I visited a maker that sells FPV aircraft kits from a web catalogue, mostly to experienced pilots and small film crews. They want the frame for a long-range quadcopter with 9-inch (228.6 mm) propellers; buyers add motors, electronics, cameras and battery themselves. They expect to sell 1,500 kits a year and aim at a cost of 120 euros each, tools included.

The pilots film as they fly, so no propeller may show in a flight-camera picture 100 degrees wide. That camera must tilt by hand from level to 30 degrees up, and stay where it is set. The bare frame should weigh under 500 g and go whole into a travel case of 440 x 330 x 65 mm inside.

The finished aircraft weighs 1.5 kg. Of this, 0.8 kg is a six-cell pack held by two 20 mm straps, and 0.16 kg is an action camera. Each rotor pulls up to 25 N, and a motor may rise by 3 mm at most under that pull. The aircraft lands on damp grass, grit and stones, and it gets crashed. A damaged arm must be changed in the field without taking out the boards.

The frame has to accept:
- motors of about 60 g with four M3 screws on a 16 or 19 mm circle, a base up to 25 mm across and a bell up to 34 mm that runs at least 2 mm above the mounting face;
- flight and speed controllers with M3 holes 30.5 mm square, boards up to 40 mm square;
- a digital video unit, which runs hot, with holes 30.5 mm square (M3), or 25.5 or 20 mm square (M2);
- a flight camera 19 to 20 mm wide with M2 side screws;
- an action camera on the usual three-prong mount with an M5 bolt;
- two RP-SMA antennas, an 18 mm square satellite receiver that needs open sky, and a 12 mm buzzer.

The designer's answer:

**Getting the propellers out of the picture**

The layout starts with the view. A plain X with a 405 mm diagonal puts the front motors about 143 mm out. With the camera beside them, the 114.3 mm propeller radius leaves only some 37 degrees clear on each side, about 74 in all, and the brief wants 100. So I spread the front motors to 360 mm and set them 22.5 mm behind the camera's tilt axis. Seen from there, each front rotor axis lies 181 mm away, 97 degrees from straight ahead. Its disc takes asin(114.3/181) = 39 degrees of that, which leaves 58 degrees a side, or 116 in all.

The rear motors stand 300 mm apart and 235 mm behind the front ones. On one side the axes are then √(30² + 235²) = 237 mm apart and the discs clear each other by 8 mm. A row distance of 225 mm would make them touch.

The pack could hang below or lie on top. The body is 34 mm thick over its plates, so inside a 65 mm case only 31 mm would be left for legs that must be taller than the pack. It goes on top, and the aircraft stands on short feet under the motors.

**Arms that stay stiff and come out in the field**

Full thrust is 100 N on 1.5 kg, or 66.7 m/s². The pack then presses on its deck with 0.8 × 66.7 = 53 N, and the action camera on its mount with 11 N. Each arm takes 25 N at its end.

Carbon laminate is the obvious plate for arms. It is lighter than aluminium, but thick laminate costs far more per sheet, and the 120 euros must also pay for moulds. I take 7075-T6 aluminium plate, routed and anodised, and accept the mass. The price in use is that an arm takes a set in a hard crash, so it must be easy to change.

The rear arm is the longer one: 168 mm from motor to outer bolt. Its shank is 13.5 × 6 mm, with I = 243 mm⁴. The end rises by 25 × 168³ / (3 × 71,000 × 243) = 2.3 mm. A 5 mm plate would give 4.0 mm and fail. Even if the shank's width ran on unchanged through the 3.2 mm bolt hole, the stress there would be 25 × 168 / 61.8 = 68 MPa, far below yield. The front arm, at 144 mm, rises 1.4 mm.

A one-piece X plate would save screws, but one bent arm would scrap it and every board would have to come off. Instead, four arm roots lie between a 3 mm bottom plate and a 3 mm clamp plate. Each root has two M3 screws from below: one into a press nut in the clamp plate, one into a standoff. With the rear arm levering over the 21 mm between them along its length, the outer screw sees about 25 × 190 / 21 = 226 N, little for an M3 steel screw. The screw that holds the boards passes through an open fork in the root. With two screws out and that one slack, the arm draws out sideways. Both plates are 6061-T6, which in the clamp plate is soft enough to flow into the nuts.

Every arm is alike on both faces, so one front and one rear arm serve both sides when turned over. The motor pad has radial slots for both screw circles and a horn beside the bell. On the front arms the horn points outward and forward, on the rear arms mostly aft.

A moulded TPU guard wraps each pad and is also the landing foot. It holds the arm 8 mm off the ground, which leaves 3.3 mm under the screw heads of the bottom plate. The horns make the guards handed, but diagonal ones are the same, so two moulds do. Printing would save those moulds, but 6,000 guards a year would tie up machines for hours on every kit.

**The body**

Over the clamp plate, 20 mm standoffs carry the top plate. At the tail there is no clamp plate, so two standoffs of 29 mm rise from the bottom plate. The top plate is 2 mm 7075-T6, pocketed from below between three ribs. The straps pass beneath it, and a 2 mm rubber pad keeps the pack off the screw heads.

The flight camera sits between two milled cheeks, 22 mm apart and tied by two crossbars. Screwing the camera straight to the cheeks would pass on every vibration. I put a TPU grommet on each side, whose three ribs press in a 12 mm seat; their friction holds the tilt, and a key in a notch ends it at 0 and 35 degrees. The action camera's prongs are one TPU moulding with a captive M5 nut. Steel spacers in its flange let the screws clamp the top plate through metal.

The video unit lies on a finned aluminium heat sink at the rear of the bottom plate. The plate also has all three hole patterns, for units mounted without the sink. Air comes up through the plate and leaves at the sides, so the fins run crosswise.

PC-ABS side panels, 1.6 mm thick, shield the flight boards from grass. They slide over the standoffs and need no screws. They bulge round the boards, and an arch 11 mm high over each arm lets the motor wires out.

At the tail a TPU holder carries the two antenna jacks in a V, 25 degrees to each side and 35 degrees up. Its bulkhead is 2.8 mm thick at the jacks. Of the jack's 11 mm of thread, 11 − 2.8 − 0.5 − 2 = 5.7 mm stay free for the antenna. The satellite receiver sits behind in its own tray, leaning 15 degrees aft so that it lies near level in cruise. The kit includes the video cable and both antenna pigtails, laid inside the body.

**Putting it together**

The press nuts, buzzer holder and camera cage go onto the clamp plate first. The heat sink, with the buyer's video unit already screwed to its back, goes onto the bottom plate, then the arms, then the clamp plate, all screwed from below. Standoffs, guards, the tail with its jacks, and the panels follow. The cables are laid before the top plate closes the body; the action camera's mount and the pad come last.

**Check against the brief**

- View: met, 116 degrees clear from the tilt axis.
- Camera tilt: range met, 0 to 35 degrees. The holding friction, which I estimate at 0.15 N m, is to be tested.
- Case: met, about 395 × 298 × 57 mm over guards and prongs, in 440 × 330 × 65 mm.
- Mass: the specification carries 385.5 g, but my sum of the pieces is higher, about 440 g: arms 200, plates 90, the rest about 150. Both are under 500 g; to be confirmed on the scale, and the specification corrected if it is off.
- Motor rise: 2.3 mm rear and 1.4 mm front, from the arms alone. The 0.7 mm left at the rear is used up if the root turns by 0.7/168 rad, or 0.24 degrees. The plates are down to 0.8 mm in their pockets and add some give, so the 3 mm limit isn't shown. That give must be worked out before release, the pockets made shallower if it is too much, and the rise tested.
- Deck: met for the pack. With all 53 N midway between standoffs 85 mm apart and only 0.8 mm of plate counted, (53 × 85 / 4) / (32 × 0.8² / 6) = 330 MPa, under the yield of about 500 MPa. The TPU prongs under 11 N are to be tested.
- Arm change: met, two screws out and one slack, with the boards in place. The motor and its guard must also be moved to the new arm, and the motor's wires freed.
- Interfaces: met for the listed hole patterns, threads and straps, but only a video unit with the 25.5 mm pattern can use the heat sink. The other two need a sink with their holes, which isn't in the model yet. The receiver and buzzer seats grip by 0.4 mm. The camera inserts stand 20 mm apart, and their soft floors follow the screws onto a 19 mm camera. Boards 40 mm square fit up to 13 mm above the clamp plate. A motor base wider than 25 mm would touch the guard's rim.
- Heat at the video unit, satellite reception, and damp and grit: to be tested.
- Crashes: to be tested. Arms can bend for good, and a horn shields only one side of its motor.
- Vibration: a rear arm's stiffness is 25/2.3 = 10.9 N/mm. With a 60 g motor and some of the arm's own mass it rings near 60 Hz, which a rotor passes at about 3,600 rpm. To be tested in flight.
- Cost: not costed, so the 120 euros isn't shown; plates, machined parts, nine moulds, bought parts and assembly must be priced before release. Aluminium instead of carbon, arms that serve both sides and guards shared across the diagonal serve it.

design.py (build123d, millimetres) builds the pieces and their assembly, and ends with product, the parts list, where each made piece names the folder of its shop programs. Its other words: bodies: what moves as one, the first standing still; joins: how the copies of a body hold; joints: a tree, each at 0 in the pose drawn; holds_by: the pair that keeps a setting, or hand, or load; stops: copies that meet at the end of a range; cables: drawn only; order: each copy with the way it comes from, and how far; show: about six seconds of the product at work; hosted: borne by the machine named in part_of; part_of: the larger machine; carries: the load of its use; yearly: how many are made in a year; spec: the ratings, loads, sizes and flows of such a product; tools: tool points with their payload. Part 1 of 2:

FILE: design.py
"""Frame kit for a 9-inch long-range FPV quadcopter, in the deadcat layout."""

import math

from build123d import *


# x right, y toward the tail, z up; the origin is on the floor under the board stack.
# Outlines are lists of corners (x, y) or (x, y, radius); those of the body give its right half.

# ---- Levels
FOOT_H = 8  # floor to the arms
ARM_T, PLATE_T, TOP_T, PAD_T = 6, 3, 2, 2
STANDOFF_H = 20
BOTTOM_Z = FOOT_H - PLATE_T
CLAMP_Z = FOOT_H + ARM_T
DECK_Z = CLAMP_Z + PLATE_T
TOP_Z = DECK_Z + STANDOFF_H
ROOF_Z = TOP_Z + TOP_T
TAIL_STANDOFF_H = TOP_Z - FOOT_H
PLAY = 0.2  # of mouldings between the plates and on the standoffs
SQUEEZE = 0.4  # across a TPU seat that grips
CORNER_R, POCKET_R = 1.6, 2.1  # a little over the 3 and 4 mm router bits
EDGE = 0.4  # chamfer on the arms and plates
SKIN = 0.8  # floor of the pockets in their hidden faces
M3_CLEAR, M2_CLEAR, TAPPING_PILOT = 3.2, 2.2, 1.6
PITCH = {2: 0.4, 3: 0.5}  # metric coarse
DRAFT = 0.6
AMPLE = 200  # a cut that runs right through

# ---- Rotor axes and arms
FRONT_SPAN, REAR_SPAN, ROW_GAP = 360, 300, 235
FRONT_MOTOR = (FRONT_SPAN / 2, -67.5)
REAR_MOTOR = (REAR_SPAN / 2, FRONT_MOTOR[1] + ROW_GAP)
FRONT_SWEEP, REAR_SWEEP = -10.5, 46
SHANK_W = 13.5
MOTOR_CIRCLES = (16, 19)  # four M3 of a 22xx to 28xx outrunner
SHAFT_HOLE_D = 6.5
MOTOR_PAD = [(-15.5, -SHANK_W / 2, 6), (-7.8, -11, 3), (7.3, -11, 3), (11, -6.4, 3), (11.3, 1.6, 3.5),
             (17.6, 8.4, 1.6), (13.5, 11, 3), (-7.8, 11, 3), (-15.5, SHANK_W / 2, 6)]  # about the motor, +x outward, the horn at +y
FORK_L = 12  # slot for the stack screw, open toward the centre line so that the arm draws out sideways
FRONT_ROOT = [(21.5, -45, 5), (13.3, -51.5, 4), (5.5, -51.5, 3), (3, -49, 2), (0.1, -49, 0.8), (0.1, -21), (9, -20),
              (10.5, -9), (19.4, -9), (24.5, -22, 6), (29, -31, 5)]  # between the plates
REAR_ROOT = [(40.5, 39.5), (27.3, 30), (27, 22, 3), (19.3, 9.5), (10.5, 9.5), (9, 20), (0.1, 24), (0.1, 42, 0.8),
             (4, 42), (6, 45.5), (14, 45.5, 3), (21.5, 44.5, 2)]  # between the plates
FRONT_HOLLOW = [(2.1, -42), (22, -42), (27, -39), (22, -23), (20.5, -19.5), (11.5, -19.5), (9.5, -22.3), (2.1, -23)]  # pocket in both faces, for mass
REAR_HOLLOW = [(2.1, 25.3), (10.8, 21.5), (12, 19.3), (22, 19.3), (23.2, 23), (23.2, 34), (17.5, 40), (14.2, 40),
               (14.2, 35), (2.1, 35)]  # window, for mass
FRONT_SHANK_L, REAR_SHANK_L = (150, 135), (165, 164)  # motor to the root, along the trailing or leading edge

# ---- Screw places
STACK = 30.5  # flight controller pattern, M3
FRONT_POST, MID_POST, TAIL_POST = (10, -46), (10, 39), (12.5, 118)
FRONT_BOLT, REAR_BOLT = (39, -40), (33, 46.5)
VIDEO_Y = 80
UNIT_PATTERN = 25.5  # the "25" pattern of digital video units, M1.6 or M2
VIDEO_PATTERNS = ((30.5, M3_CLEAR), (UNIT_PATTERN, M2_CLEAR), (20, M2_CLEAR))  # video transmitter patterns
TAIL_SCREW = (14.7, 130)
BUZZER_Y, BUZZER_SCREW = -64, (5, -57)
CHEEK_SCREW, EAR_SCREW = (13, -60.5), (18.3, -81.5)

# ---- Plates
STUBS = [(21.5, -45, 5), (41.5, -48.7), (48.5, -43.5), (41.5, -34.2, 2), (29, -31, 5), (24.5, -22, 6), (19, -8, 6),
         (19, 9, 6), (27, 22, 3), (27.3, 30), (40.5, 39.5), (41, 46, 2), (36, 52, 2), (29, 52, 2), (21.5, 44.5, 2)]
BOTTOM_NOSE = [(3, -49, 2), (5.5, -51.5, 3), (13.3, -51.5, 4)]
BOTTOM_TAIL = [(17.5, 47), (17.5, 58, 2), (18.8, 60, 2), (18.8, 66.5, 2), (16.2, 69.5, 2), (16.2, 89, 2), (19, 91.5, 2),
               (18.2, 131, 2), (16.5, 134), (12.5, 134), (8.7, 120, 4), (4.5, 114.5, 3)]
BOTTOM_WINDOWS = [[(4.8, -36), (9.4, -40), (16.8, -32), (11, -20), (4.8, -23.3)],
                  [(4, 42.8), (7.8, 44.5), (8, 55), (11.8, 61.5), (4, 70)],
                  [(5.2, 80), (12, 73.8), (12, 86.2)],
                  [(4, 89.5), (8, 92), (12, 97.5), (8, 101.5), (8, 111.5), (4, 111.5)]]
BOTTOM_POCKETS = [[(1, -19), (11.5, -18.5), (11.5, -11.5), (17.2, -11.5), (17.2, 11.5), (11.5, 11.5), (11.5, 19), (23, 19), (25.2, 22.5),
                   (25.5, 31), (35, 37.8), (30, 42.8), (13.8, 42.8), (13.8, 35.2), (6.2, 35.2), (6.2, 41), (1, 41)],
                  [(11, -40.5), (15, -43.5), (35, -45.5), (35, -34.5), (27.8, -32.5), (22.7, -22.5), (21, -19), (12.3, -19), (18.7, -32.3)],
                  [(9.5, 45), (15.7, 45), (15.7, 61.5), (9.5, 54.5)],
                  [(9.5, 102.3), (13, 99), (17, 99), (16.8, 114), (9.5, 114)]]  # in the upper face, for mass
SPINE_POCKETS = [[(3.3, -47), (3.3, -21.5)], [(2.5, 43), (2.5, 112.5)]]  # likewise on the centre line
CLAMP_NOSE = [(2.5, -72, 2), (5, -74.5, 2), (8, -74.5, 2), (10.7, -71, 2), (10.7, -65), (17.7, -65, 2), (17.7, -51, 4)]
CLAMP_TAIL = [(14, 45.5, 3), (6, 45.5), (4, 42)]
CLAMP_WINDOWS = [[(15, -41.5), (15, -20.5), (10.5, -20.5), (9, -18)], [(9, -12.5), (10.5, -10), (15, -10), (15, 10), (10.5, 10), (9, 12.5)],
                 [(9, 18), (10.5, 20.5), (15, 20.5), (15, 34.5)]]  # under the stack, for air and mass
CLAMP_POCKETS = [[(17.5, -42.5), (33.5, -44.8), (33.5, -34.5), (27.5, -33), (22, -21), (17.5, -21)],
                 [(17.5, 21), (24.7, 21), (25, 31.3), (33.5, 37.5), (26.5, 42.5), (17.5, 42.5)]]  # in the underside, for mass
SOUND_HOLE_D = 4
NUT_SHANK_D, NUT_SHANK_L, NUT_D, NUT_H = 4.2, 0.9, 6.3, 1.5  # self-clinching nut M3, in the hole that its maker asks for
NUT_SEAT_D = 6.5
NOSE_Y, EAR_X = -86, 21.5
TOP_OUTLINE = [(EAR_X, NOSE_Y, 2.5), (EAR_X, -62.5, 2), (16, -55, 2), (16, 28, 3), (17, 31, 3), (17, 46, 3), (16, 49, 3),
               (16, 103, 3), (17, 106, 3), (17, 120.5, 2), (14.5, 123, 2), (9.5, 123, 2), (6.5, 115, 3)]
TOP_POCKET_X, TOP_POCKETS = (1, 13.3), [(-41.5, 34.5), (43.5, 112.5)]  # in the underside, between three ribs, for mass
PAD_OUTLINE = [(15.6, -42), (15.6, 29.5), (6.3, 32, 2), (6.3, 42.5, 2), (15.6, 44), (15.6, 108), (8, 110.5)]
PAD_SLOT_X = (2.8, 8.3)
PAD_SLOTS = [(-39, -38, -32, -34), (-30, -28, -11, -8.5), (-4.5, -7, 18, 16),
             (45, 46.5, 53.5, 51.5), (55.5, 57.5, 74.5, 77), (81, 78.5, 103, 101)]  # y of the four corners

# ---- Arm guard
GUARD_WALL, GUARD_FLOOR, GUARD_RIM = 2.6, 1.3, 1
MOTOR_SEAT_D = 25.2  # the rim stands back for the base of a 28xx outrunner, 25 across at most, and ends below its bell
GUARD_WALL_END, GUARD_SOLE_END = -8.8, -18
GUARD_LEAD_IN = 8  # flare of the rim, above the motor pad
GUARD_FOOT = [(0, 0.22), (3.4, 0.53)]  # height, and size against the sole
GUARD_RECESS_W = 6  # for the heads of the motor screws, M3 x 11
CLIP_RELIEF_D, CLIP_RELIEF_H = 6, 4  # for the motor shaft's clip

# ---- Standoffs and camera cage
STANDOFF_D, CROSSBAR_D, END_CHAMFER = 5, 5, 0.3
STANDOFF_THREAD, CROSSBAR_THREAD = 7, 6  # depths
CAGE_W = 22
CAMERA_Y, CAMERA_Z, CAMERA_W = -90, 24.5, 20  # micro FPV camera, 19 to 20 wide, M2 side screws
TILT_POSE, TILT_MAX = 15, 35
CHEEK_T, CHEEK_WEB, EAR_H = 5.4, 3.8, 3.8
CHEEK_OUTLINE = [(-56, DECK_Z, 0.8), (-51.6, 30, 4), (-51.6, TOP_Z, 0.8), (-95, TOP_Z, 2), (-98, 32.5, 4), (-103, 18, 4), (-108.5, 13, 3),
                 (-110, 8.5, 3), (-107, 5.3, 3), (-102, 5.6, 4), (-66.5, CLAMP_Z, 0.8), (-66.5, DECK_Z, 1.1)]  # (y, z)
CHEEK_SCALLOP = [(-69, 31.1, 3.2), (-112, 31.1, 3.2), (-112, 23, 3.2), (-88, 1, 3.2), (-69, 1, 3.2)]  # its floor
CHEEK_WINDOWS = [[(-82, 30), (-79, 25.5), (-70, 25.5), (-70, 30)],
                 [(-78.5, 23.5), (-79.5, 19), (-84.5, 13), (-70, 16.6), (-70, 23.5)],
                 [(-102, 15.5), (-96, 10.3), (-88.5, 12), (-86, 15.5)], [(-66, 27), (-59, 27), (-59, 34), (-66, 34)]]
EAR_END = -76
CROSSBARS = [(-106, 9), (-55, 32.5)]  # the upper one, behind the buzzer's way in
FOOT_THREAD = 6
SEAT_D, INSERT_SQUEEZE, INSERT_RIB_R = 12, 0.25, 1.5  # three ribs press on the seat: both inserts hold about 0.15 N m
INSERT_FLANGE_D, INSERT_BEAD_D, INSERT_BEAD_H = 16, 13, 1.2
INSERT_FLANGE_T = (CAGE_W - CAMERA_W) / 2
INSERT_POCKET_D, INSERT_FLOOR = 9, 2
KEY_W, KEY_R = 2.2, 9  # tilt stop
CAMERA_SCREW_GAP, CAMERA_SCREW_HOLE = 5, 1.7  # the holes keep the M2 screws captive; a third, on the axis, is for a camera with one a side

# ---- Action camera base: three prongs of the GoPro mount, M5 bolt
BASE_T = 2.5
BASE_OUTLINE = [(EAR_X, NOSE_Y, 2.5), (EAR_X, -76, 2), (15, -71, 2), (15, -42.5, 2.5), (6, -42.5, 2), (4, -45, 2)]
PRONG_Y, PRONG_Z, PRONG_R = -75.5, 49.8, 7.5
PRONGS_W, PRONG_MID, PRONG_GAP = 19.6, 3, 3.2
PRONG_FOOT, PRONG_CROWN = (-85, -61), (30, 137)  # y at the base; start and sweep of the round top
SADDLE_R, SADDLE_Z = 7.8, (43, 46)  # floor of the gaps: its hollow, and its height in front and behind
BASE_POCKET, BASE_POCKET_Y = (15.5, 4, 3.6), -65.8  # cores out the prongs' root from below
BOLT_D, BOLT_HOLE_D = 5, 5.2
BOLT_NUT_AF, BOLT_NUT_H, BOLT_NUT_DEPTH = 8, 2.7, 3.2  # thin nut M5, ISO 4035, captive in a pocket that grips it
LIMITER_D, LIMITER_L = 4.5, 2  # spacers in the flange: the screws clamp the top plate through metal

# ---- Buzzer holder, for a 12 mm buzzer
BUZZER_D, CUP_D, CUP_H, LUG_D, LUG_H = 12, 15, 9, 4.6, 6.5

# ---- Side panel
PANEL_WALL, PANEL_LEAN = 1.6, 2.2
PANEL_TOP, PANEL_FOOT = TOP_Z - PLAY, FOOT_H + PLAY
PANEL_PLAN = [(17.8, -51), (17.8, -10), (19.5, 10), (19.5, 117)]  # outer face at the clamp plate
PANEL_FLARE = [(21, 26, 22.5), (31, 23.6, 18.5), (35, 23.4, 17.5)]  # z, x and half length of the bulge, for a speed controller of up to 46 x 46
FLARE_ROOT_X, PANEL_LIP_X = 12, 20.4
ARCH_Z, STRAP_Z = 28, TOP_Z - 2.3
WIRE_ARCH = [(33, DECK_Z), (30, ARCH_Z), (24, ARCH_Z), (23, PANEL_FLARE[0][0])]  # (y, z), over each arm, for three motor wires of 3
VIDEO_ARCH = [(101, PANEL_FOOT), (100, 24), (96, ARCH_Z), (64, ARCH_Z), (60, 24), (59, PANEL_FOOT)]  # for air, the video unit's sockets and boards of 38
PANEL_HEM = [(117, 32), (107, PANEL_FOOT), *VIDEO_ARCH, (50.5, PANEL_FOOT), (47.5, DECK_Z), *WIRE_ARCH,
             *[(-y, z) for y, z in reversed(WIRE_ARCH)]]  # (y, z) of the lower edge
PANEL_NOTCHES, NOTCH_RAMP = [(-35, 32, STRAP_Z), (50, 101, STRAP_Z)], 3  # for the straps: from, to, height
LEAD_NOTCH = (43, 59, 29.5)  # likewise for the battery lead, two wires of 4.5
TIE_SLOT, TIE_SLOT_AT = (5.5, 2.2), (51, 23.5)  # for a cable tie that takes the lead's pull
USB_WINDOW, USB_Z = (15, 9), 28.3  # passes the body of a USB Type-C plug, 12.35 x 6.5
PANEL_VENTS, VENT_Z, VENT_L, VENT_W, VENT_SLANT = (-41.5, -38.3, -35.1), 28.5, 8, 1.5, 75
SLEEVE_D, SLEEVE_WEB = 8.4, 1.5
PANEL_HOOK = [(18.5, 104.2), (18.5, 105.9), (14.3, 105.9, 1), (14.3, 113.5), (12.4, 113.5), (12.4, 104.2, 2.5)]  # in the antenna holder's groove

# ---- Antenna holder
HOLDER_PLAN = [(17.5, 108), (17.5, 138), (16.4, 149), (16.4, 162)]  # outer face at the bottom plate
HOLDER_LEAN, HOLDER_INSIDE, HOLDER_WALL = 1.5, 12.1, 2
HOLDER_ROOM = [(14.7, 90), (15, 125.5), (12.4, 128), (12.4, 132), (15.2, 134.5), (14.6, 146), (HOLDER_INSIDE, 149),
               (HOLDER_INSIDE, 180)]  # inner face at the bottom plate
HOLDER_FRONT = [(111, PANEL_TOP), (108.5, FOOT_H + 2.5), (108.5, FOOT_H)]  # (y, z)
HOLDER_ARM = [(134, FOOT_H), (155, 9.5), (159, 14), (157.7, 37.3)]  # (y, z) of the lower and rear edge
HOLDER_TONGUE = [(5.5, 116), (8.6, 123.4), (8.6, 126.4)]  # fills the top plate's notch
HOLDER_FIN = [(10.4, 111.2), (12.2, 111.2), (12.2, 116), (10.4, 116)]  # makes a groove with the wall, for the side panel's hook
HOOD_FRONT, HOOD_REAR, HOOD_R = (123.4, 38.4), (141, 44.6), 1
RIDGE_W, RIDGE_H, RIDGE_FLANK = 19, 1, 2.5
FLUTES, FLUTE_PITCH, FLUTE_H = 5, 3.2, 0.35
BULKHEAD_T = 2.8  # at the jacks: their nuts leave the free thread that the SMA interface (MIL-STD-348) asks for the antenna's plug
SILL = [(135, 13.7), (165, 31)]  # (y, z) of the bulkhead's underside
JACK_AT, JACK_HOLE_D = (8, 153.4, 32.5), 6.5  # RP-SMA bulkhead jacks, 1/4-36
JACK_RISE, JACK_SPLAY = 35, 25  # the antennas stand in a V, clear of each other and of the satellite receiver's sky
JACK_D, JACK_L, JACK_AF, JACK_NUT_H = 6.35, 11, 8, 2
JACK_WASHER_D, JACK_WASHER_T = 10.2, 0.5

# ---- Tray for an 18 x 18 satellite receiver, behind the antenna holder
TRAY_AT, TRAY_SCREW_GAP = (153, 13.8), 6.5  # (y, z) of the lower screws; the upper ones fix its angle
TRAY_LEAN, TRAY_RAKE = 15, 17  # the receiver leans aft, to lie level in cruise; the underside rises to the tail
TRAY_W, TRAY_REAR, TRAY_SEAT, TRAY_HIGH, TRAY_KEEL = 24.2, 25.2, 14.2, 18, 2.8
TRAY_FRONT = [(3.3, TRAY_HIGH), (2.4, 13.8), (-3.6, 7.8), (-2.8, -7)]  # (y, z)
RECEIVER, TRAY_FLOOR, TRAY_WALL, TRAY_LEDGE = 18, 1.6, 2, 1.2
TRAY_SLOT_W, TRAY_BAR, PILOT_L = 9.4, (-1.2, 1.8), 6.5  # way for the cable and the rain, and the bar (y, z) that closes it
SKID_SECTION = [(11.7, 1), (4, 1), (8.8, -3), (11.5, -3)]  # (x, z) from the underside
SKID_PROFILE = [(12, 1), (23, -3), (25.5, -3), (26.5, 1)]  # (y, z) likewise

# ---- Heat sink under the video unit
SINK_W, SINK_FRONT, SINK_REAR, SINK_H = 30, -14.75, 19.25, 5
GROOVE_W, GROOVE_H, GROOVE_PITCH, GROOVES = 3.7, 3.5, 4.5, 5
UNIT_SHIFT = 3.75  # the button heads of the unit's own four screws lie in the grooves

# ---- The kit's leads, laid ready for the builder's camera and video unit
VIDEO_PLUG, COAX_PLUG = (9, 5, 2.6), (2, 4, 1.4)
CAMERA_PLUG_Y, UNIT_PLUG_Y, COAX_PLUG_AT = -49.5, 68, (6, 76)
JACK_TAIL = 7

CEILING_Z = PANEL_TOP - HOLDER_WALL
GROOVE_Y = [(k - (GROOVES - 1) / 2) * GROOVE_PITCH for k in range(GROOVES)] + [UNIT_SHIFT + UNIT_PATTERN / 2]
TRAY_SCREW_X = HOLDER_PLAN[-1][0] - 0.4
TRAY_SCREWS = [(TRAY_AT[0] + up * math.sin(math.radians(TRAY_LEAN)), TRAY_AT[1] + up * math.cos(math.radians(TRAY_LEAN))) for up in (0, TRAY_SCREW_GAP)]
UP = (Align.CENTER, Align.CENTER, Align.MIN)
DOWN = (Align.CENTER, Align.CENTER, Align.MAX)


def pair(*places):
    """Each place on the right and on the left."""
    return [(side * x, y) for x, y in places for side in (1, -1)]


def square(pitch, y=0):
    return pair((pitch / 2, y - pitch / 2), (pitch / 2, y + pitch / 2))


def flipped(corners):
    return [(-x, *rest) for x, *rest in reversed(corners)]


def whole(half):
    return half + flipped(half)


def outline(corners, radius=CORNER_R):
    """A polygon with rounded corners."""
    with BuildSketch() as sketch:
        Polygon(*[c[:2] for c in corners], align=None)
        radii = {c[:2]: c[2] if len(c) > 2 else radius for c in corners}
        for r in sorted(set(radii.values()) - {0}):
            fillet([v for v in sketch.vertices() if any(math.dist((v.X, v.Y), at) < 1e-4 for at in radii if radii[at] == r)], r)
    return sketch.sketch


def both_sides(shapes, radius=CORNER_R):
    return [outline(corners, radius) for right in shapes for corners in (right, flipped(right))]


def level(z):
    return Plane.XY.offset(z)


def rim(part, end):
    """The outer edges of a plate's top (-1) or underside (0)."""
    return part.faces().sort_by(Axis.Z)[end].outer_wire().edges()


# ---------------------------------------------------------------- arms and plates

def arm_place(motor, sweep):
    return Location((*motor, 0), sweep)


def on_arm(corners, motor, sweep):
    """Corners of the body, as seen from an arm's motor."""
    plane = Plane(arm_place(motor, sweep))
    return [(*tuple(plane.to_local_coords(Vector(x, y)))[:2], *r) for x, y, *r in corners]


def motor_slots(width):
    inner, outer = MOTOR_CIRCLES
    with BuildSketch() as sketch:
        with PolarLocations((inner + outer) / 4, 4, start_angle=45):
            SlotCenterToCenter((outer - inner) / 2, width)
    return sketch.sketch


def motor_pad(hand):
    return [(x, hand * y, r) for x, y, r in MOTOR_PAD][::hand]


def make_arm(motor, sweep, hand, root, lengths, screws, fork, hollow, web):
    """An arm about its motor axis. It is the same on both faces, and is turned over for the left side.
    With its two screws out and the stack screw slack, it leaves the closed frame."""
    shank = [(-lengths[0], SHANK_W / 2, 2), *reversed(on_arm(root, motor, sweep)), (-lengths[1], -SHANK_W / 2)]
    with BuildPart() as arm:
        with BuildSketch():
            add(outline(motor_pad(hand) + shank))
            with Locations(on_arm([(fork[0] - FORK_L / 2, fork[1])], motor, sweep)):
                SlotCenterToCenter(FORK_L, M3_CLEAR, rotation=-sweep, mode=Mode.SUBTRACT)
        extrude(amount=ARM_T / 2, both=True)
        chamfer(rim(arm.part, 0) + rim(arm.part, -1), EDGE)
        with BuildSketch():
            add(motor_slots(M3_CLEAR))
            Circle(SHAFT_HOLE_D / 2)
            with Locations(on_arm(screws, motor, sweep)):
                Circle(M3_CLEAR / 2)
        extrude(amount=ARM_T, both=True, mode=Mode.SUBTRACT)
        with BuildSketch(level(web / 2), level(-ARM_T / 2)):
            add(outline(on_arm(hollow, motor, sweep), POCKET_R))
        extrude(amount=(ARM_T - web) / 2, mode=Mode.SUBTRACT)
    return arm.part


def make_front_arm():
    return make_arm(FRONT_MOTOR, FRONT_SWEEP, -1, FRONT_ROOT, FRONT_SHANK_L, [FRONT_POST, FRONT_BOLT], (STACK / 2, -STACK / 2), FRONT_HOLLOW, SKIN)


def make_rear_arm():
    return make_arm(REAR_MOTOR, REAR_SWEEP, 1, REAR_ROOT, REAR_SHANK_L, [MID_POST, REAR_BOLT], (STACK / 2, STACK / 2), REAR_HOLLOW, 0)


def make_bottom_plate():
    with BuildPart() as plate:
        extrude(outline(whole(BOTTOM_NOSE + STUBS + BOTTOM_TAIL)), PLATE_T)
        chamfer(rim(plate.part, 0), EDGE)
        with BuildSketch():
            add(both_sides(BOTTOM_WINDOWS))
            with Locations(pair(FRONT_POST, MID_POST, TAIL_POST, FRONT_BOLT, REAR_BOLT) + square(STACK)):
                Circle(M3_CLEAR / 2)
            with Locations(pair(TAIL_SCREW)):
                Circle(M2_CLEAR / 2)
            for pitch, hole in VIDEO_PATTERNS:
                with Locations(square(pitch, VIDEO_Y)):
                    Circle(hole / 2)
        extrude(amount=PLATE_T, mode=Mode.SUBTRACT)
        with BuildSketch(level(SKIN)):
            add(both_sides(BOTTOM_POCKETS, POCKET_R))
            add([outline(whole(pocket), POCKET_R) for pocket in SPINE_POCKETS])
        extrude(amount=PLATE_T - SKIN, mode=Mode.SUBTRACT)
    return plate.part


def make_clamp_plate():
    with BuildPart() as plate:
        extrude(outline(whole(CLAMP_NOSE + STUBS + CLAMP_TAIL)), PLATE_T)
        chamfer(rim(plate.part, -1), EDGE)
        with BuildSketch():
            add([outline(whole(window), 2) for window in CLAMP_WINDOWS])
            with Locations((0, BUZZER_Y)):
                Circle(SOUND_HOLE_D / 2)
            with Locations(pair(FRONT_POST, MID_POST)):
                Circle(M3_CLEAR / 2)
            with Locations(pair(BUZZER_SCREW, CHEEK_SCREW)):
                Circle(M2_CLEAR / 2)
            with Locations(square(STACK)):
                Circle(NUT_SHANK_D / 2)
        extrude(amount=PLATE_T, mode=Mode.SUBTRACT)
        with Locations([(x, y, PLATE_T) for x, y in pair(FRONT_BOLT, REAR_BOLT)]):
            CounterBoreHole(NUT_SHANK_D / 2, NUT_SEAT_D / 2, NUT_H)
        with BuildSketch():
            add(both_sides(CLAMP_POCKETS, POCKET_R))
        extrude(amount=PLATE_T - SKIN, mode=Mode.SUBTRACT)
    return plate.part


def make_top_plate():
    inner, outer = TOP_POCKET_X
    with BuildPart() as plate:
        extrude(outline(whole(TOP_OUTLINE)), TOP_T)
        chamfer(rim(plate.part, -1), EDGE)
        with Locations(pair(EAR_SCREW, FRONT_POST, MID_POST, TAIL_POST)):
            Hole(M3_CLEAR / 2)
        with BuildSketch():
            add(both_sides([[(inner, a), (outer, a), (outer, b), (inner, b)] for a, b in TOP_POCKETS], POCKET_R))
        extrude(amount=TOP_T - SKIN, mode=Mode.SUBTRACT)
    return plate.part


def pad_slots():
    inner, outer = PAD_SLOT_X
    right = [[(inner, a, 1), (outer, b, 1), (outer, c, 1), (inner, d, 1)] for a, b, c, d in PAD_SLOTS]
    return right + [flipped(slot) for slot in right]


def make_battery_pad():
    with BuildPart() as pad:
        with BuildSketch():
            add(outline(whole(PAD_OUTLINE)))
            add([outline(slot) for slot in pad_slots()], mode=Mode.SUBTRACT)
        extrude(amount=PAD_T)
    return pad.part


# ---------------------------------------------------------------- standoffs, cage and heat sink

def make_spacer(diameter, length, thread, depth):
    """A round spacer, tapped at both ends."""
    with BuildPart() as spacer:
        Cylinder(diameter / 2, length, align=UP)
        chamfer(spacer.edges().filter_by(GeomType.CIRCLE), END_CHAMFER)
        Cylinder((thread - PITCH[thread]) / 2, length, align=UP, mode=Mode.SUBTRACT)
        with Locations((0, 0, 0), (0, 0, length - depth)):
            Cylinder(thread / 2, depth, align=UP, mode=Mode.SUBTRACT)
    return spacer.part


def make_standoff():
    return make_spacer(STANDOFF_D, STANDOFF_H, 3, STANDOFF_THREAD)


def make_tail_standoff():
    return make_spacer(STANDOFF_D, TAIL_STANDOFF_H, 3, STANDOFF_THREAD)


def make_crossbar():
    return make_spacer(CROSSBAR_D, CAGE_W, 2, CROSSBAR_THREAD)


def on_cheek(corners):
    """Corners (y, z) of the body, as seen from the camera's axis."""
    return [(y - CAMERA_Y, z - CAMERA_Z, *r) for y, z, *r in corners]


def ear_outline():
    return outline(on_cheek([(NOSE_Y, TOP_Z - EAR_H), (EAR_END, TOP_Z - EAR_H), (EAR_END, TOP_Z, 0), (NOSE_Y, TOP_Z, 0)]), 0.8)


def key_way():
    """The notch that the insert's key sweeps."""
    with BuildSketch() as notch:
        with BuildLine():
            level_flank = Line((0, KEY_W / 2), (KEY_R + PLAY, KEY_W / 2))
            steep_flank = Line((0, -KEY_W / 2), (KEY_R + PLAY, -KEY_W / 2), mode=Mode.PRIVATE).rotate(Axis.Z, -TILT_MAX)
            RadiusArc(level_flank @ 1, steep_flank @ 1, KEY_R + PLAY)
            Polyline(steep_flank @ 1, steep_flank @ 0, level_flank @ 0)
        make_face()
        fillet(notch.vertices().sort_by(Axis.X)[-2:], 1.05)
    return notch.sketch


def make_right_cheek():
    """About the camera's axis, with its inner face at z = 0."""
    with BuildPart() as cheek:
        extrude(outline(on_cheek(CHEEK_OUTLINE)), CHEEK_T)
        extrude(level(CHEEK_WEB) * outline(on_cheek(CHEEK_SCALLOP)), CHEEK_T - CHEEK_WEB, taper=-45, mode=Mode.SUBTRACT)
        with BuildSketch():
            Circle(SEAT_D / 2)
            add(key_way())
            add([outline(on_cheek(window)) for window in CHEEK_WINDOWS])
            with Locations(on_cheek(CROSSBARS)):
                Circle(M2_CLEAR / 2)
        extrude(amount=CHEEK_T, mode=Mode.SUBTRACT)
        extrude(level(CHEEK_T) * ear_outline(), EAR_X - CAGE_W / 2 - CHEEK_T)
        with Locations(Location((*on_cheek([(EAR_SCREW[1], TOP_Z)])[0], EAR_SCREW[0] - CAGE_W / 2), (-90, 0, 0))):
            Cylinder(3 / 2, EAR_H, align=DOWN, mode=Mode.SUBTRACT)
        with Locations(Location((*on_cheek([(CHEEK_SCREW[1], DECK_Z)])[0], CHEEK_SCREW[0] - CAGE_W / 2), (-90, 0, 0))):
            Cylinder(2 / 2, FOOT_THREAD, align=UP, mode=Mode.SUBTRACT)
            Cylinder((2 - PITCH[2]) / 2, FOOT_THREAD + 1.5, align=UP, mode=Mode.SUBTRACT)
    return cheek.part


def make_left_cheek():
    with BuildPart() as cheek:
        add(make_right_cheek())
        mirror(about=Plane.YZ, mode=Mode.REPLACE)
    return cheek.part


def make_heat_sink():
    """Its fins run across the frame: air comes up through the bottom plate's vents and leaves by the side panels' arches.
    Two broad fins are screwed to the plate, and pass heat on to it. The video unit is screwed to its back first."""
    with BuildPart() as sink:
        extrude(outline(whole([(SINK_W / 2, SINK_FRONT), (SINK_W / 2, SINK_REAR)]), 0.8), SINK_H)
        with Locations([(0, y) for y in GROOVE_Y]):
            Box(SINK_W, GROOVE_W, GROOVE_H, align=UP, mode=Mode.SUBTRACT)
        with Locations(square(UNIT_PATTERN, UNIT_SHIFT)):
            Hole(M2_CLEAR / 2)
        with Locations(square(UNIT_PATTERN)):
            Hole(2 / 2)
    return sink.part


# ---------------------------------------------------------------- mouldings

def guard_sole(hand):
    """The guard seen from below: the motor pad with a wall round it, and a tongue under the shank."""
    pad = motor_pad(hand)
    with BuildSketch() as sole:
        add(outline([(GUARD_SOLE_END + GUARD_WALL, -SHANK_W / 3, 1), *pad[1:-1], (GUARD_SOLE_END + GUARD_WALL, SHANK_W / 3, 1)]))
        offset(amount=GUARD_WALL)
    return sole.sketch


def guard_pocket(hand):
    far = 2 * GUARD_SOLE_END
    return offset(outline([(far, -SHANK_W / 2, 2), *motor_pad(hand), (far, SHANK_W / 2, 2)]), -SQUEEZE / 2)


def make_guard(hand):
    """About the motor axis, standing on its foot. hand: the side of the horn."""
    sole, pocket, seam = guard_sole(hand), guard_pocket(hand), FOOT_H - GUARD_FLOOR
    foot = [level(z) * scale(sole, size, about=(0, 0, 0)) for z, size in GUARD_FOOT]
    with BuildPart() as guard:
        loft([*foot, level(seam) * sole])
        extrude(level(seam) * sole, CLAMP_Z + GUARD_RIM - seam, taper=DRAFT)
        extrude(level(FOOT_H) * pocket, ARM_T, mode=Mode.SUBTRACT)
        extrude(level(CLAMP_Z) * pocket, GUARD_RIM, taper=-GUARD_LEAD_IN, mode=Mode.SUBTRACT)
        with BuildSketch(level(CLAMP_Z - PLAY)):
            Circle(MOTOR_SEAT_D / 2)
        extrude(amount=2 * GUARD_RIM, taper=-3, mode=Mode.SUBTRACT)
        with Locations((GUARD_WALL_END, 0, FOOT_H)):
            Box(AMPLE, AMPLE, AMPLE, align=(Align.MAX, Align.CENTER, Align.MIN), mode=Mode.SUBTRACT)
        extrude(motor_slots(M3_CLEAR), FOOT_H, mode=Mode.SUBTRACT)
        extrude(level(seam - PLAY) * motor_slots(GUARD_RECESS_W), -FOOT_H, taper=-1, mode=Mode.SUBTRACT)
        with Locations((0, 0, FOOT_H)):
            Cone(CLIP_RELIEF_D / 2 - PLAY, CLIP_RELIEF_D / 2, CLIP_RELIEF_H, align=DOWN, mode=Mode.SUBTRACT)
    return guard.part


def make_guard_a():
    return make_guard(1)


def make_guard_b():
    return make_guard(-1)


def make_camera_insert():
    """A grommet that turns with the camera, held in the cheek by three ribs; its inner face is at z = 0.
    Its soft floor follows the screws onto a camera that is only 19 wide."""
    neck, shoulder = (SEAT_D - PLAY) / 2, INSERT_FLANGE_T + CHEEK_WEB
    with BuildPart() as insert:
        with BuildSketch(Plane.XZ):
            Polygon((0, 0), (INSERT_FLANGE_D / 2, 0), (INSERT_FLANGE_D / 2, INSERT_FLANGE_T), (neck, INSERT_FLANGE_T), (neck, shoulder),
                    (INSERT_BEAD_D / 2, shoulder), (INSERT_BEAD_D / 2, shoulder + 0.3), (neck - 0.1, shoulder + INSERT_BEAD_H),
                    (0, shoulder + INSERT_BEAD_H), align=None)
        revolve(axis=Axis.Z)
        with BuildSketch():
            SlotCenterPoint(((SEAT_D / 2 + KEY_R - KEY_W / 2) / 2, 0), (KEY_R - KEY_W / 2, 0), KEY_W)
            with PolarLocations((SEAT_D + INSERT_SQUEEZE) / 2 - INSERT_RIB_R, 3, start_angle=60):
                Circle(INSERT_RIB_R)
        extrude(amount=shoulder)
        with Locations((0, 0, INSERT_FLOOR)):
            Cone(INSERT_POCKET_D / 2 - 0.1, INSERT_POCKET_D / 2, shoulder + INSERT_BEAD_H - INSERT_FLOOR, align=UP, mode=Mode.SUBTRACT)
        with GridLocations(0, CAMERA_SCREW_GAP / 2, 1, 3):
            Hole(CAMERA_SCREW_HOLE / 2)
    return insert.part


def prong_bore():
    """The bolt's hole, with the nut's pocket and its lead-in on the right."""
    with BuildPart() as bore:
        with BuildSketch(Plane.YZ):
            with Locations((PRONG_Y, PRONG_Z - ROOF_Z)):
                Circle(BOLT_HOLE_D / 2)
        extrude(amount=PRONGS_W / 2 + 1, both=True)
        for depth, taper in ((BOLT_NUT_DEPTH, -DRAFT), (BOLT_NUT_DEPTH - BOLT_NUT_H, -30)):
            with BuildSketch(Plane.YZ.offset(PRONGS_W / 2 - depth)):
                with Locations((PRONG_Y, PRONG_Z - ROOF_Z)):
                    RegularPolygon((BOLT_NUT_AF - SQUEEZE) / 2, 6, major_radius=False)
            extrude(amount=depth + 1, taper=taper)
    return bore.part


def make_camera_base():
    axis, lean = (PRONG_Y, PRONG_Z - ROOF_Z), math.tan(math.radians(DRAFT))
    high = axis[1] + PRONG_R + 1

    def fin(width, way):
        """A slab across x that is this wide at the bolt, and narrows (1) or widens (-1) upward."""
        low, top = width / 2 + way * lean * axis[1], width / 2 - way * lean * (high - axis[1])
        return outline(whole([(low, 0), (top, high)]), 0)

    with BuildPart() as prongs:
        with BuildSketch(Plane.YZ):
            with BuildLine():
                crown = CenterArc(axis, PRONG_R, *PRONG_CROWN)
                Polyline(crown @ 1, (PRONG_FOOT[0], BASE_T), (PRONG_FOOT[0], 1), (PRONG_FOOT[1], 1), (PRONG_FOOT[1], BASE_T), crown @ 0)
            make_face()
        extrude(amount=PRONGS_W, both=True)
        extrude(Plane.XZ * fin(PRONGS_W, 1), AMPLE, mode=Mode.INTERSECT)
    with BuildPart() as gap:
        with BuildSketch(Plane.YZ):
            with Locations(axis):
                Circle(SADDLE_R)
            front, rear = (z - ROOF_Z for z in SADDLE_Z)
            Polygon((NOSE_Y, front), (PRONG_Y, front), (PRONG_Y, rear), (PRONG_FOOT[1], rear), (PRONG_FOOT[1], high), (NOSE_Y, high), align=None)
        extrude(amount=PRONG_GAP, both=True)
        extrude(Plane.XZ * fin(PRONG_GAP, -1), AMPLE, mode=Mode.INTERSECT)
    with BuildPart() as base:
        extrude(outline(whole(BASE_OUTLINE)), BASE_T, taper=2)
        add(prongs.part)
        with Locations(pair(((PRONG_MID + PRONG_GAP) / 2, 0))):
            add(gap.part, mode=Mode.SUBTRACT)
        add(prong_bore(), mode=Mode.SUBTRACT)
        with BuildSketch():
            with Locations((0, BASE_POCKET_Y)):
                RectangleRounded(*BASE_POCKET[:2], 1)
        extrude(amount=BASE_POCKET[2], taper=3, mode=Mode.SUBTRACT)
        with Locations(pair(EAR_SCREW, FRONT_POST)):
            Hole((LIMITER_D - PLAY) / 2)
    return base.part


def make_buzzer_holder():
    lugs = pair((BUZZER_SCREW[0], BUZZER_SCREW[1] - BUZZER_Y))
    with BuildPart() as holder:
        with BuildSketch():
            Circle(CUP_D / 2)
        extrude(amount=CUP_H, taper=DRAFT)
        with BuildSketch():
            with Locations(lugs):
                Circle(LUG_D / 2)
        extrude(amount=LUG_H, taper=DRAFT)
        Hole((BUZZER_D - SQUEEZE) / 2)
        chamfer(holder.faces().sort_by(Axis.Z)[-1].inner_wires().edges(), SQUEEZE)
        with Locations(lugs):
            Hole(TAPPING_PILOT / 2)
    return holder.part


def leaning(corners, base, high, lean):
    """A prism from the floor up to high whose sides lean in by this angle, with these corners at the height base."""
    start = offset(outline(corners, 0), base * math.tan(math.radians(lean)), kind=Kind.INTERSECTION)
    return Solid.extrude_taper(start.face(), (0, 0, high), lean)


def flare(rows, inset):
    """The bulge round the board stack, through rows of height, x and half length; its ends run in at 45 degrees."""
    def row(z, x, y):
        x, y = x - inset, y - inset * math.tan(math.pi / 8)
        end = y + x - FLARE_ROOT_X
        return (level(z) * outline([(FLARE_ROOT_X, -end), (x, -y), (x, y), (FLARE_ROOT_X, end)], 0)).face().outer_wire()
    return Solid.make_loft([row(*r) for r in rows], ruled=True)


def panel_skin():
    """All that lies inside the side panel's outer face."""
    (z, x, y), *_ = PANEL_FLARE
    skirt = z * math.tan(math.radians(PANEL_LEAN))
    plan = [(2, PANEL_PLAN[0][1]), *PANEL_PLAN, (2, PANEL_PLAN[-1][1])]
    wall, bulge = leaning(plan, DECK_Z, PANEL_TOP, PANEL_LEAN), flare([(0, x + skirt, y + skirt), *PANEL_FLARE], 0)
    with BuildPart() as skin:
        add([wall, bulge])
        with BuildSketch(Plane.YZ):
            for start, end, high in (*PANEL_NOTCHES, LEAD_NOTCH):
                Polygon((start + NOTCH_RAMP, high), (end - NOTCH_RAMP, high), (end, TOP_Z), (start, TOP_Z), align=None)
        extrude(amount=AMPLE, mode=Mode.SUBTRACT)
    return skin.part


def panel_windows():
    """The openings that the side core forms."""
    with BuildSketch() as windows:
        with Locations((0, USB_Z)):
            RectangleRounded(*USB_WINDOW, 1.5)
        with Locations(TIE_SLOT_AT):
            SlotOverall(*TIE_SLOT)
        with Locations([(y, VENT_Z) for y in PANEL_VENTS]):
            SlotOverall(VENT_L, VENT_W, rotation=VENT_SLANT)
    return windows.sketch


def panel_room():
    """What lies inside the side panel's wall."""
    front, *middle, rear = [(x - PANEL_WALL, y) for x, y in PANEL_PLAN]
    plan = [(-2, -AMPLE), (front[0], -AMPLE), *middle, (rear[0], AMPLE), (-2, AMPLE)]
    (z0, x0, y0), knee, (z2, x2, y2) = PANEL_FLARE
    with BuildPart() as room:
        add(leaning(plan, DECK_Z, TOP_Z, PANEL_LEAN))
        add(flare([(0, x0 + 1, y0 + 1), (z0, x0, y0), knee, (z2 - PANEL_WALL, x2, y2)], PANEL_WALL))
        add(flare([(knee[0], PANEL_LIP_X + PLAY, y2 - 1), (TOP_Z, PANEL_LIP_X, y2 - 1 - PLAY)], 0))
    return room.part


def make_right_panel():
    skin, room = panel_skin(), panel_room()
    with BuildPart() as panel:
        add(skin)
        add(room, mode=Mode.SUBTRACT)
        with BuildSketch(Plane.YZ):
            Polygon((-AMPLE, -1), (AMPLE, -1), (AMPLE, PANEL_HEM[0][1]), *PANEL_HEM, (-AMPLE, DECK_Z), align=None)
        extrude(amount=AMPLE, mode=Mode.SUBTRACT)
        extrude(Plane.YZ * panel_windows(), AMPLE, mode=Mode.SUBTRACT)
        extrude(level(PANEL_TOP) * outline(PANEL_HOOK, 0), PANEL_FOOT - PANEL_TOP, taper=DRAFT)
        for (x, y), (wall_x, _) in ((FRONT_POST, PANEL_PLAN[0]), (MID_POST, PANEL_PLAN[-1])):
            with BuildSketch(level(PANEL_TOP)):
                with Locations((x, y)):
                    Circle(SLEEVE_D / 2)
            extrude(amount=DECK_Z - PANEL_TOP, taper=DRAFT)
            with BuildSketch(Plane.YZ.offset(x)):
                with Locations((y, 0)):
                    Polygon(*whole([(SLEEVE_WEB / 2 - PLAY, DECK_Z), (SLEEVE_WEB / 2, PANEL_TOP)]), align=None)
            extrude(amount=wall_x - x - 0.75 * PANEL_WALL)
            with BuildSketch(level(TOP_Z)):
                with Locations((x, y)):
                    Circle((STANDOFF_D + PLAY) / 2)
            extrude(amount=-STANDOFF_H, taper=-DRAFT, mode=Mode.SUBTRACT)
    return panel.part


def make_left_panel():
    with BuildPart() as panel:
        add(make_right_panel())
        mirror(about=Plane.YZ, mode=Mode.REPLACE)
    return panel.part


def jack_way(side):
    rise, splay = math.radians(JACK_RISE), math.radians(JACK_SPLAY)
    return Vector(side * math.sin(splay) * math.cos(rise), math.cos(splay) * math.cos(rise), math.sin(rise))


def jack_face(side):
    """The bulkhead's outer face on that side, about its jack; x runs up the slope."""
    (x, y, z), way = JACK_AT, jack_way(side)
    return Plane((side * x, y, z), x_dir=Vector(0, 0, 1) - way * way.Z, z_dir=way)


def jack_places():
    return [Location(jack_face(side)) for side in (1, -1)]


def holder_skin():
    """The antenna holder before it is hollowed: side walls, hood, ridge and the bulkhead's two faces."""
    (y0, z0), (y1, z1) = HOOD_FRONT, HOOD_REAR
    side = [*HOLDER_FRONT, *HOLDER_ARM, HOOD_REAR, HOOD_FRONT, (y0, PANEL_TOP)]
    plan = leaning(whole(HOLDER_PLAN), FOOT_H, z1 + 1, HOLDER_LEAN)
    hood, run = Plane((0, y1, z1), x_dir=(1, 0, 0), z_dir=(0, y0 - y1, z0 - z1)), math.dist(HOOD_FRONT, HOOD_REAR) - 0.3
    with BuildPart() as skin:
        extrude(Plane.YZ * outline(side, 0), AMPLE, both=True)
        add(plan, mode=Mode.INTERSECT)
        fillet([e for e in skin.edges() if abs(e.center().X) > HOLDER_INSIDE and min(v.Z for v in e.vertices()) > z0 - 0.1], HOOD_R)
        with BuildSketch(hood):
            Polygon(*whole([(RIDGE_W / 2 + RIDGE_FLANK, 0), (RIDGE_W / 2, RIDGE_H)]), align=None)
            with Locations((0, RIDGE_H)):
                with GridLocations(FLUTE_PITCH, 0, FLUTES, 1):
                    RegularPolygon(FLUTE_H, 4, mode=Mode.SUBTRACT)
        extrude(amount=run)
        extrude(level(CEILING_Z) * outline(whole(HOLDER_TONGUE), 0), ROOF_Z - CEILING_Z, taper=1)
        for hand in (1, -1):
            split(bisect_by=jack_face(hand), keep=Keep.BOTTOM)
    return skin.part


def holder_room():
    """The room under the hood, open below and to the front. Seats in the bulkhead grip four flats of each jack's hexagon."""
    (y0, z0), (y1, z1), tongue = HOOD_FRONT, HOOD_REAR, HOLDER_TONGUE[0][1] - PLAY
    roof = [(0, 0), (AMPLE, 0), (HOLDER_ARM[-1][0], HOLDER_ARM[-1][1] - HOLDER_WALL), (y1, z1 - HOLDER_WALL - PLAY),
            (y0 + 2, z0 + 0.5 - HOLDER_WALL), (y0 + 1, CEILING_Z), (tongue, CEILING_Z), (tongue - PLAY, TOP_Z), (0, TOP_Z)]
    flat = (JACK_AF - SQUEEZE) / 2
    corner = flat / math.cos(math.radians(30))
    seat = outline([(corner, 0), (corner / 2, flat), (-JACK_L, flat + PLAY), (-JACK_L, -flat - PLAY), (corner / 2, -flat)], 0)
    inside = leaning(whole(HOLDER_ROOM), FOOT_H, z1, DRAFT)
    with BuildPart() as room:
        extrude(Plane.YZ * outline(roof, 0), AMPLE, both=True)
        for side in (1, -1):
            split(bisect_by=jack_face(side).offset(-BULKHEAD_T - JACK_NUT_H), keep=Keep.BOTTOM)
        extrude(Plane.YZ * outline([(SILL[0][0], 0), (SILL[1][0], 0), *reversed(SILL)], 0), AMPLE, both=True)
        for side in (1, -1):
            extrude(jack_face(side).offset(-BULKHEAD_T) * seat, -2 * JACK_NUT_H)
        add(inside, mode=Mode.INTERSECT)
    return room.part


def make_antenna_holder():
    skin, room = holder_skin(), holder_room()
    with BuildPart() as holder:
        add(skin)
        add(room, mode=Mode.SUBTRACT)
        with BuildSketch(level(PANEL_TOP)):
            with Locations(pair(TAIL_POST)):
                Circle(SLEEVE_D / 2 - PLAY)
        extrude(amount=FOOT_H - PANEL_TOP, taper=DRAFT)
        for fin in (HOLDER_FIN, flipped(HOLDER_FIN)):
            extrude(level(PANEL_TOP) * outline(fin, 0), FOOT_H - PANEL_TOP, taper=DRAFT)
        with BuildSketch(level(TOP_Z)):
            with Locations(pair(TAIL_POST)):
                Circle(STANDOFF_D / 2)
        extrude(amount=-TAIL_STANDOFF_H, taper=-DRAFT, mode=Mode.SUBTRACT)
        with Locations([(x, y, FOOT_H) for x, y in pair(TAIL_SCREW)]):
            Cylinder(TAPPING_PILOT / 2, PILOT_L, align=UP, mode=Mode.SUBTRACT)
        with Locations([sideways(side, TRAY_SCREW_X, *at) for side in (1, -1) for at in TRAY_SCREWS]):
            Cylinder(M2_CLEAR / 2, 10, mode=Mode.SUBTRACT)
            Cylinder(M2_CLEAR, 2, align=UP, mode=Mode.SUBTRACT)
        with Locations(jack_places()):
            Cylinder(JACK_HOLE_D / 2, BULKHEAD_T, align=DOWN, mode=Mode.SUBTRACT)
    return holder.part


def tray_keel():
    """The tray's underside, as seen from its lower screws with the receiver level."""
    return Plane.XY.rotated((TRAY_LEAN + TRAY_RAKE, 0, 0)).offset(-TRAY_KEEL)


def tray_skin():
    """The receiver tray before it is hollowed."""
    plan = outline(whole([(TRAY_W / 2, -TRAY_REAR), (TRAY_W / 2, TRAY_REAR)]), 1.5)
    with BuildPart() as skids:
        for corners in (SKID_SECTION, flipped(SKID_SECTION)):
            extrude(Plane.XZ * outline(corners, 0), -2 * TRAY_REAR)
        extrude(Plane.YZ * outline(SKID_PROFILE, 0), TRAY_W, both=True, mode=Mode.INTERSECT)
    with BuildPart() as skin:
        extrude(Plane.YZ * outline([*TRAY_FRONT, (AMPLE, TRAY_FRONT[-1][1]), (AMPLE, TRAY_HIGH)], 0), TRAY_W, both=True)
        split(bisect_by=tray_keel())
        add(tray_keel() * skids.part)
        extrude(level(TRAY_HIGH) * plan, -2 * TRAY_HIGH, taper=DRAFT, mode=Mode.INTERSECT)
    return skin.part


def make_receiver_tray():
    """About its lower screws. The receiver lies on a ledge, over a hollow for its cable."""
    pocket_y, grip, (bar_y, bar_z) = TRAY_REAR - TRAY_WALL - RECEIVER / 2, RECEIVER - SQUEEZE, TRAY_BAR
    skin, drain_y = tray_skin(), pocket_y - grip / 2 + 2 * TRAY_LEDGE
    with BuildPart() as hollow:
        with BuildSketch(level(TRAY_SEAT)):
            with Locations((0, pocket_y)):
                RectangleRounded(grip - PLAY, grip - 2 * TRAY_LEDGE, 1)
        extrude(amount=-TRAY_SEAT, taper=1)
        split(bisect_by=tray_keel().offset(TRAY_FLOOR))
    with BuildPart() as slot:
        side = [(-AMPLE, bar_z), (bar_y, bar_z), (bar_y + PLAY, -TRAY_SEAT), (drain_y - PLAY, -TRAY_SEAT), (drain_y + PLAY, TRAY_HIGH), (-AMPLE, TRAY_HIGH)]
        extrude(Plane.YZ * outline(side, 0), TRAY_W, both=True)
        extrude(Plane.XZ * outline(whole([(TRAY_SLOT_W / 2 - PLAY, -TRAY_SEAT), (TRAY_SLOT_W / 2 + PLAY, TRAY_HIGH)]), 0), TRAY_REAR, both=True, mode=Mode.INTERSECT)
    with BuildPart() as tray:
        add(skin)
        with BuildSketch(level(TRAY_HIGH)):
            with Locations((0, pocket_y)):
                RectangleRounded(grip, grip, 1)
        extrude(amount=TRAY_SEAT - TRAY_HIGH, mode=Mode.SUBTRACT)
        chamfer(tray.faces().filter_by(Plane.XY).sort_by(Axis.Z)[-1].inner_wires().edges(), SQUEEZE)
        add([hollow.part, slot.part], mode=Mode.SUBTRACT)
        with Locations([sideways(side, TRAY_W / 2, 0, z) for side in (1, -1) for z in (0, TRAY_SCREW_GAP)]):
            Cylinder(TAPPING_PILOT / 2, PILOT_L, align=DOWN, mode=Mode.SUBTRACT)
    return tray.part


# ---------------------------------------------------------------- bought

HEADS = {3: (5.7, 1.65, 2), 2: (3.5, 1.3, 1.3)}  # diameter, height, key


def make_screw(size, length):
    """Button head screw, ISO 7380."""
    across, high, key = HEADS[size]
    with BuildPart() as screw:
        with BuildSketch(Plane.XZ):
            with BuildLine():
                body = Polyline((0, high), (0, -length), (0.38 * size, -length), (size / 2, 0.12 * size - length), (size / 2, 0), (across / 2, 0),
                                (across / 2, 0.15 * high))
                crown = RadiusArc(body @ 1, (0.62 * key, high), -across * 0.45)
                Line(crown @ 1, (0, high))
            make_face()
        revolve(axis=Axis.Z)
        with BuildSketch(level(high)):
            RegularPolygon(key / 2, 6, major_radius=False)
        extrude(amount=-0.6 * high, mode=Mode.SUBTRACT)
    return screw.part


def make_tapping_screw(length):
    """Pan head screw 2 mm, for plastics."""
    with BuildPart() as screw:
        with BuildSketch(Plane.XZ):
            Polygon((0, -length), (0.2, -length), (1, 1.6 - length), (1, 0), (1.9, 0), (1.9, 0.9), (1.3, 1.65), (0, 1.65), align=None)
        revolve(axis=Axis.Z)
        with BuildSketch(level(1.65)):
            Rectangle(2, 0.5)
            Rectangle(0.5, 2)
        extrude(amount=-0.9, mode=Mode.SUBTRACT)
    return screw.part


def make_press_nut():
    with BuildPart() as nut:
        Cylinder(NUT_D / 2, NUT_H, align=UP)
        Cylinder(NUT_SHANK_D / 2, NUT_SHANK_L, align=DOWN)
        Hole(3 / 2)
    return nut.part


def make_antenna_jack():
    """Its shoulder is at z = 0, its thread points to +z."""
    with BuildPart() as jack:
        with BuildSketch():
            RegularPolygon(JACK_AF / 2, 6, major_radius=False)
        extrude(amount=-JACK_NUT_H)
        Cylinder(JACK_D / 2, JACK_L, align=UP)
        Cylinder(1.5, JACK_TAIL, align=DOWN)
        with Locations((0, 0, JACK_L)):
            Cylinder(2.3, 2, align=DOWN, mode=Mode.SUBTRACT)
            Cylinder(0.45, 2, align=DOWN)
    return jack.part


def make_nut(thread, flats, high):
    with BuildPart() as nut:
        with BuildSketch():
            RegularPolygon(flats / 2, 6, major_radius=False)
            Circle(thread / 2, mode=Mode.SUBTRACT)
        extrude(amount=high)
    return nut.part

def make_ring(outside, bore, high):
    """A washer or a plain spacer."""
    with BuildPart() as ring:
        Cylinder(outside / 2, high, align=UP)
        Hole(bore / 2)
    return ring.part


def make_plug(size):
    with BuildPart() as plug:
        Box(*size, align=UP)
        chamfer(plug.edges().filter_by(Axis.Z).group_by(Axis.Y)[0], 0.5)
    return plug.part


def from_above(places, z):
    return [Location((x, y, z)) for x, y in places]


def from_below(places, z):
    return [Location((x, y, z), (180, 0, 0)) for x, y in places]


def sideways(side, x, y, z):
    """A place whose z points outward on that side, and whose y points up."""
    return Location(Plane((side * x, y, z), x_dir=(0, side, 0), z_dir=(side, 0, 0)))


def insert_place(side):
    return sideways(side, CAMERA_W / 2, CAMERA_Y, CAMERA_Z) * Rot(Z=90 - side * (90 + TILT_POSE))


if __name__ == "__main__":
    front_arm, rear_arm, guard_a, guard_b = make_front_arm(), make_rear_arm(), make_guard_a(), make_guard_b()
    standoff, tail_standoff, crossbar, insert = make_standoff(), make_tail_standoff(), make_crossbar(), make_camera_insert()
    nut, limiter = make_press_nut(), make_ring(LIMITER_D, M3_CLEAR, LIMITER_L)
    jack, jack_washer, jack_nut = make_antenna_jack(), make_ring(JACK_WASHER_D, JACK_HOLE_D, JACK_WASHER_T), make_nut(JACK_D, JACK_AF, JACK_NUT_H)
    m3 = {length: make_screw(3, length) for length in (8, 10, 12, 18, 30)}
    m2 = {length: make_screw(2, length) for length in (4, 6, 8, 10)}
    tapping_8, tapping_10 = make_tapping_screw(8), make_tapping_screw(10)
    video_plug, coax_plug = make_plug(VIDEO_PLUG), make_plug(COAX_PLUG)
    right_side, left_side = Pos(Z=FOOT_H + ARM_T / 2), Pos(Z=FOOT_H + ARM_T / 2) * Rot(Y=180)
    assembly = Compound(children=[
        Pos(Z=BOTTOM_Z) * make_bottom_plate(),  # Bottom plate-1
        *[side * arm_place(FRONT_MOTOR, FRONT_SWEEP) * front_arm for side in (right_side, left_side)],  # Front arm
        *[side * arm_place(REAR_MOTOR, REAR_SWEEP) * rear_arm for side in (right_side, left_side)],  # Rear arm
        arm_place(pair(FRONT_MOTOR)[1], 180 - FRONT_SWEEP) * guard_a,  # Arm guard A-1
        arm_place(REAR_MOTOR, REAR_SWEEP) * guard_a,  # Arm guard A-2
        arm_place(FRONT_MOTOR, FRONT_SWEEP) * guard_b,  # Arm guard B-1
        arm_place(pair(REAR_MOTOR)[1], 180 - REAR_SWEEP) * guard_b,  # Arm guard B-2
        Pos(Z=CLAMP_Z) * make_clamp_plate(),  # Clamp plate-1
        *[at * nut for at in from_above(pair(FRONT_BOLT, REAR_BOLT), DECK_Z - NUT_H) + from_above(square(STACK), DECK_Z)],  # Press nut
        *[at * m3[12] for at in from_below(pair(FRONT_BOLT, REAR_BOLT), BOTTOM_Z)],  # Arm screw
        *[at * m3[30] for at in from_below(square(STACK), BOTTOM_Z)],  # Stack screw
        *[at * m3[18] for at in from_below(pair(FRONT_POST, MID_POST), BOTTOM_Z)],  # Root screw
        *[at * standoff for at in from_above(pair(FRONT_POST, MID_POST), DECK_Z)],  # Standoff
        *[at * tail_standoff for at in from_above(pair(TAIL_POST), FOOT_H)],  # Tail standoff
        *[at * m3[8] for at in from_below(pair(TAIL_POST), BOTTOM_Z) + from_above(pair(MID_POST, TAIL_POST), ROOF_Z) + from_above(pair(EAR_SCREW), ROOF_Z + LIMITER_L)],  # Plate screw
        *[at * m3[10] for at in from_above(pair(FRONT_POST), ROOF_Z + LIMITER_L)],  # Base screw
        Pos(Z=TOP_Z) * make_top_plate(),  # Top plate-1
        Pos(Z=ROOF_Z) * make_battery_pad(),  # Battery pad-1
        Pos(Z=ROOF_Z) * make_camera_base(),  # Action camera base-1
        *[at * limiter for at in from_above(pair(EAR_SCREW, FRONT_POST), ROOF_Z)],  # Base spacer
        sideways(1, PRONGS_W / 2 - BOLT_NUT_DEPTH, PRONG_Y, PRONG_Z) * make_nut(BOLT_D, BOLT_NUT_AF, BOLT_NUT_H),  # Prong nut-1
        sideways(1, CAGE_W / 2, CAMERA_Y, CAMERA_Z) * make_right_cheek(),  # Right cheek-1
        sideways(-1, CAGE_W / 2, CAMERA_Y, CAMERA_Z) * make_left_cheek(),  # Left cheek-1
        *[sideways(1, -CAGE_W / 2, y, z) * crossbar for y, z in CROSSBARS],  # Crossbar
        *[sideways(side, CAGE_W / 2 + CHEEK_T, y, z) * m2[10] for side in (1, -1) for y, z in CROSSBARS],  # Crossbar screw
        *[at * m2[8] for at in from_below(pair(CHEEK_SCREW), CLAMP_Z)],  # Cheek screw
        *[insert_place(side) * insert for side in (1, -1)],  # Camera insert
        *[insert_place(side) * Pos(0, way * CAMERA_SCREW_GAP / 2, INSERT_FLOOR) * m2[4] for side in (1, -1) for way in (1, -1)],  # Camera screw
        Pos(0, BUZZER_Y, DECK_Z) * make_buzzer_holder(),  # Buzzer holder-1
        *[at * tapping_8 for at in from_below(pair(BUZZER_SCREW), CLAMP_Z) + from_below(pair(TAIL_SCREW), BOTTOM_Z)],  # Holder screw
        make_right_panel(),  # Right side panel-1
        make_left_panel(),  # Left side panel-1
        Pos(0, VIDEO_Y, FOOT_H) * make_heat_sink(),  # Heat sink-1
        *[at * m2[6] for at in from_below(square(UNIT_PATTERN, VIDEO_Y), BOTTOM_Z)],  # Sink screw
        make_antenna_holder(),  # Antenna holder-1
        *[at * Pos(Z=-BULKHEAD_T) * jack for at in jack_places()],  # Antenna jack
        *[at * jack_washer for at in jack_places()],  # Jack washer
        *[at * Pos(Z=JACK_WASHER_T) * jack_nut for at in jack_places()],  # Jack nut
        Location((0, *TRAY_AT), (-TRAY_LEAN, 0, 0)) * make_receiver_tray(),  # Receiver tray-1
        *[sideways(side, TRAY_SCREW_X, *at) * tapping_10 for side in (1, -1) for at in TRAY_SCREWS],  # Tray screw
        Pos(0, CAMERA_PLUG_Y, DECK_Z) * video_plug,  # Video plug-1
        Pos(0, UNIT_PLUG_Y, FOOT_H + SINK_H) * Rot(Z=180) * video_plug,  # Video plug-2
        *[at * coax_plug for at in from_above(pair(COAX_PLUG_AT), FOOT_H + SINK_H)],  # Coax plug
    ])


def copies(name, *numbers):
    return [f"{name}-{n}" for n in numbers]


def made(folder, material, finish):
    return {"folder": folder, "material": material, "finish": finish}


def m2_screw(length):
    return {"bought": f"button head socket screw M2 x {length}, steel 10.9, zinc plated, thread lock patch", "material": "bolt steel 23MnB4", "finish": "zinc steel",
            "threads": [{"male": True, "d": 2, "pitch": PITCH[2], "from": [0, 0, 0], "to": [0, 0, -length]}]}


HARD_PLATE = ("aluminium 7075-T6", "#4a4a4c anodised")
PLATE = ("aluminium 6061-T6", "#4a4a4c anodised")  # soft enough to flow into the clinch nuts
ALLOY = ("aluminium 6061-T6", "#505052 anodised")
BLACK_TPU, RED_TPU = ("TPU", "#48484a plastic"), ("TPU", "#f5262b plastic")
PANEL, PAD_RUBBER = ("PC-ABS", "#3e3e40 plastic"), ("rubber EPDM", "#565658 plastic")
DOWNWARD, UPWARD, RIGHT, LEFT = [0, 0, -1], [0, 0, 1], [1, 0, 0], [-1, 0, 0]
SMA = {"d": JACK_D, "pitch": 25.4 / 36}
GUARDS = [("Arm guard B-1", "Front arm-1"), ("Arm guard A-1", "Front arm-2"), ("Arm guard A-2", "Rear arm-1"), ("Arm guard B-2", "Rear arm-2")]
INSERTS = [("right", "Camera insert-1", "Right cheek-1", copies("Camera screw", 1, 2), 1), ("left", "Camera insert-2", "Left cheek-1", copies("Camera screw", 3, 4), -1)]


def put(names, way, travel):
    return {"put": [names] if isinstance(names, str) else names, "from": list(way), "travel": travel}
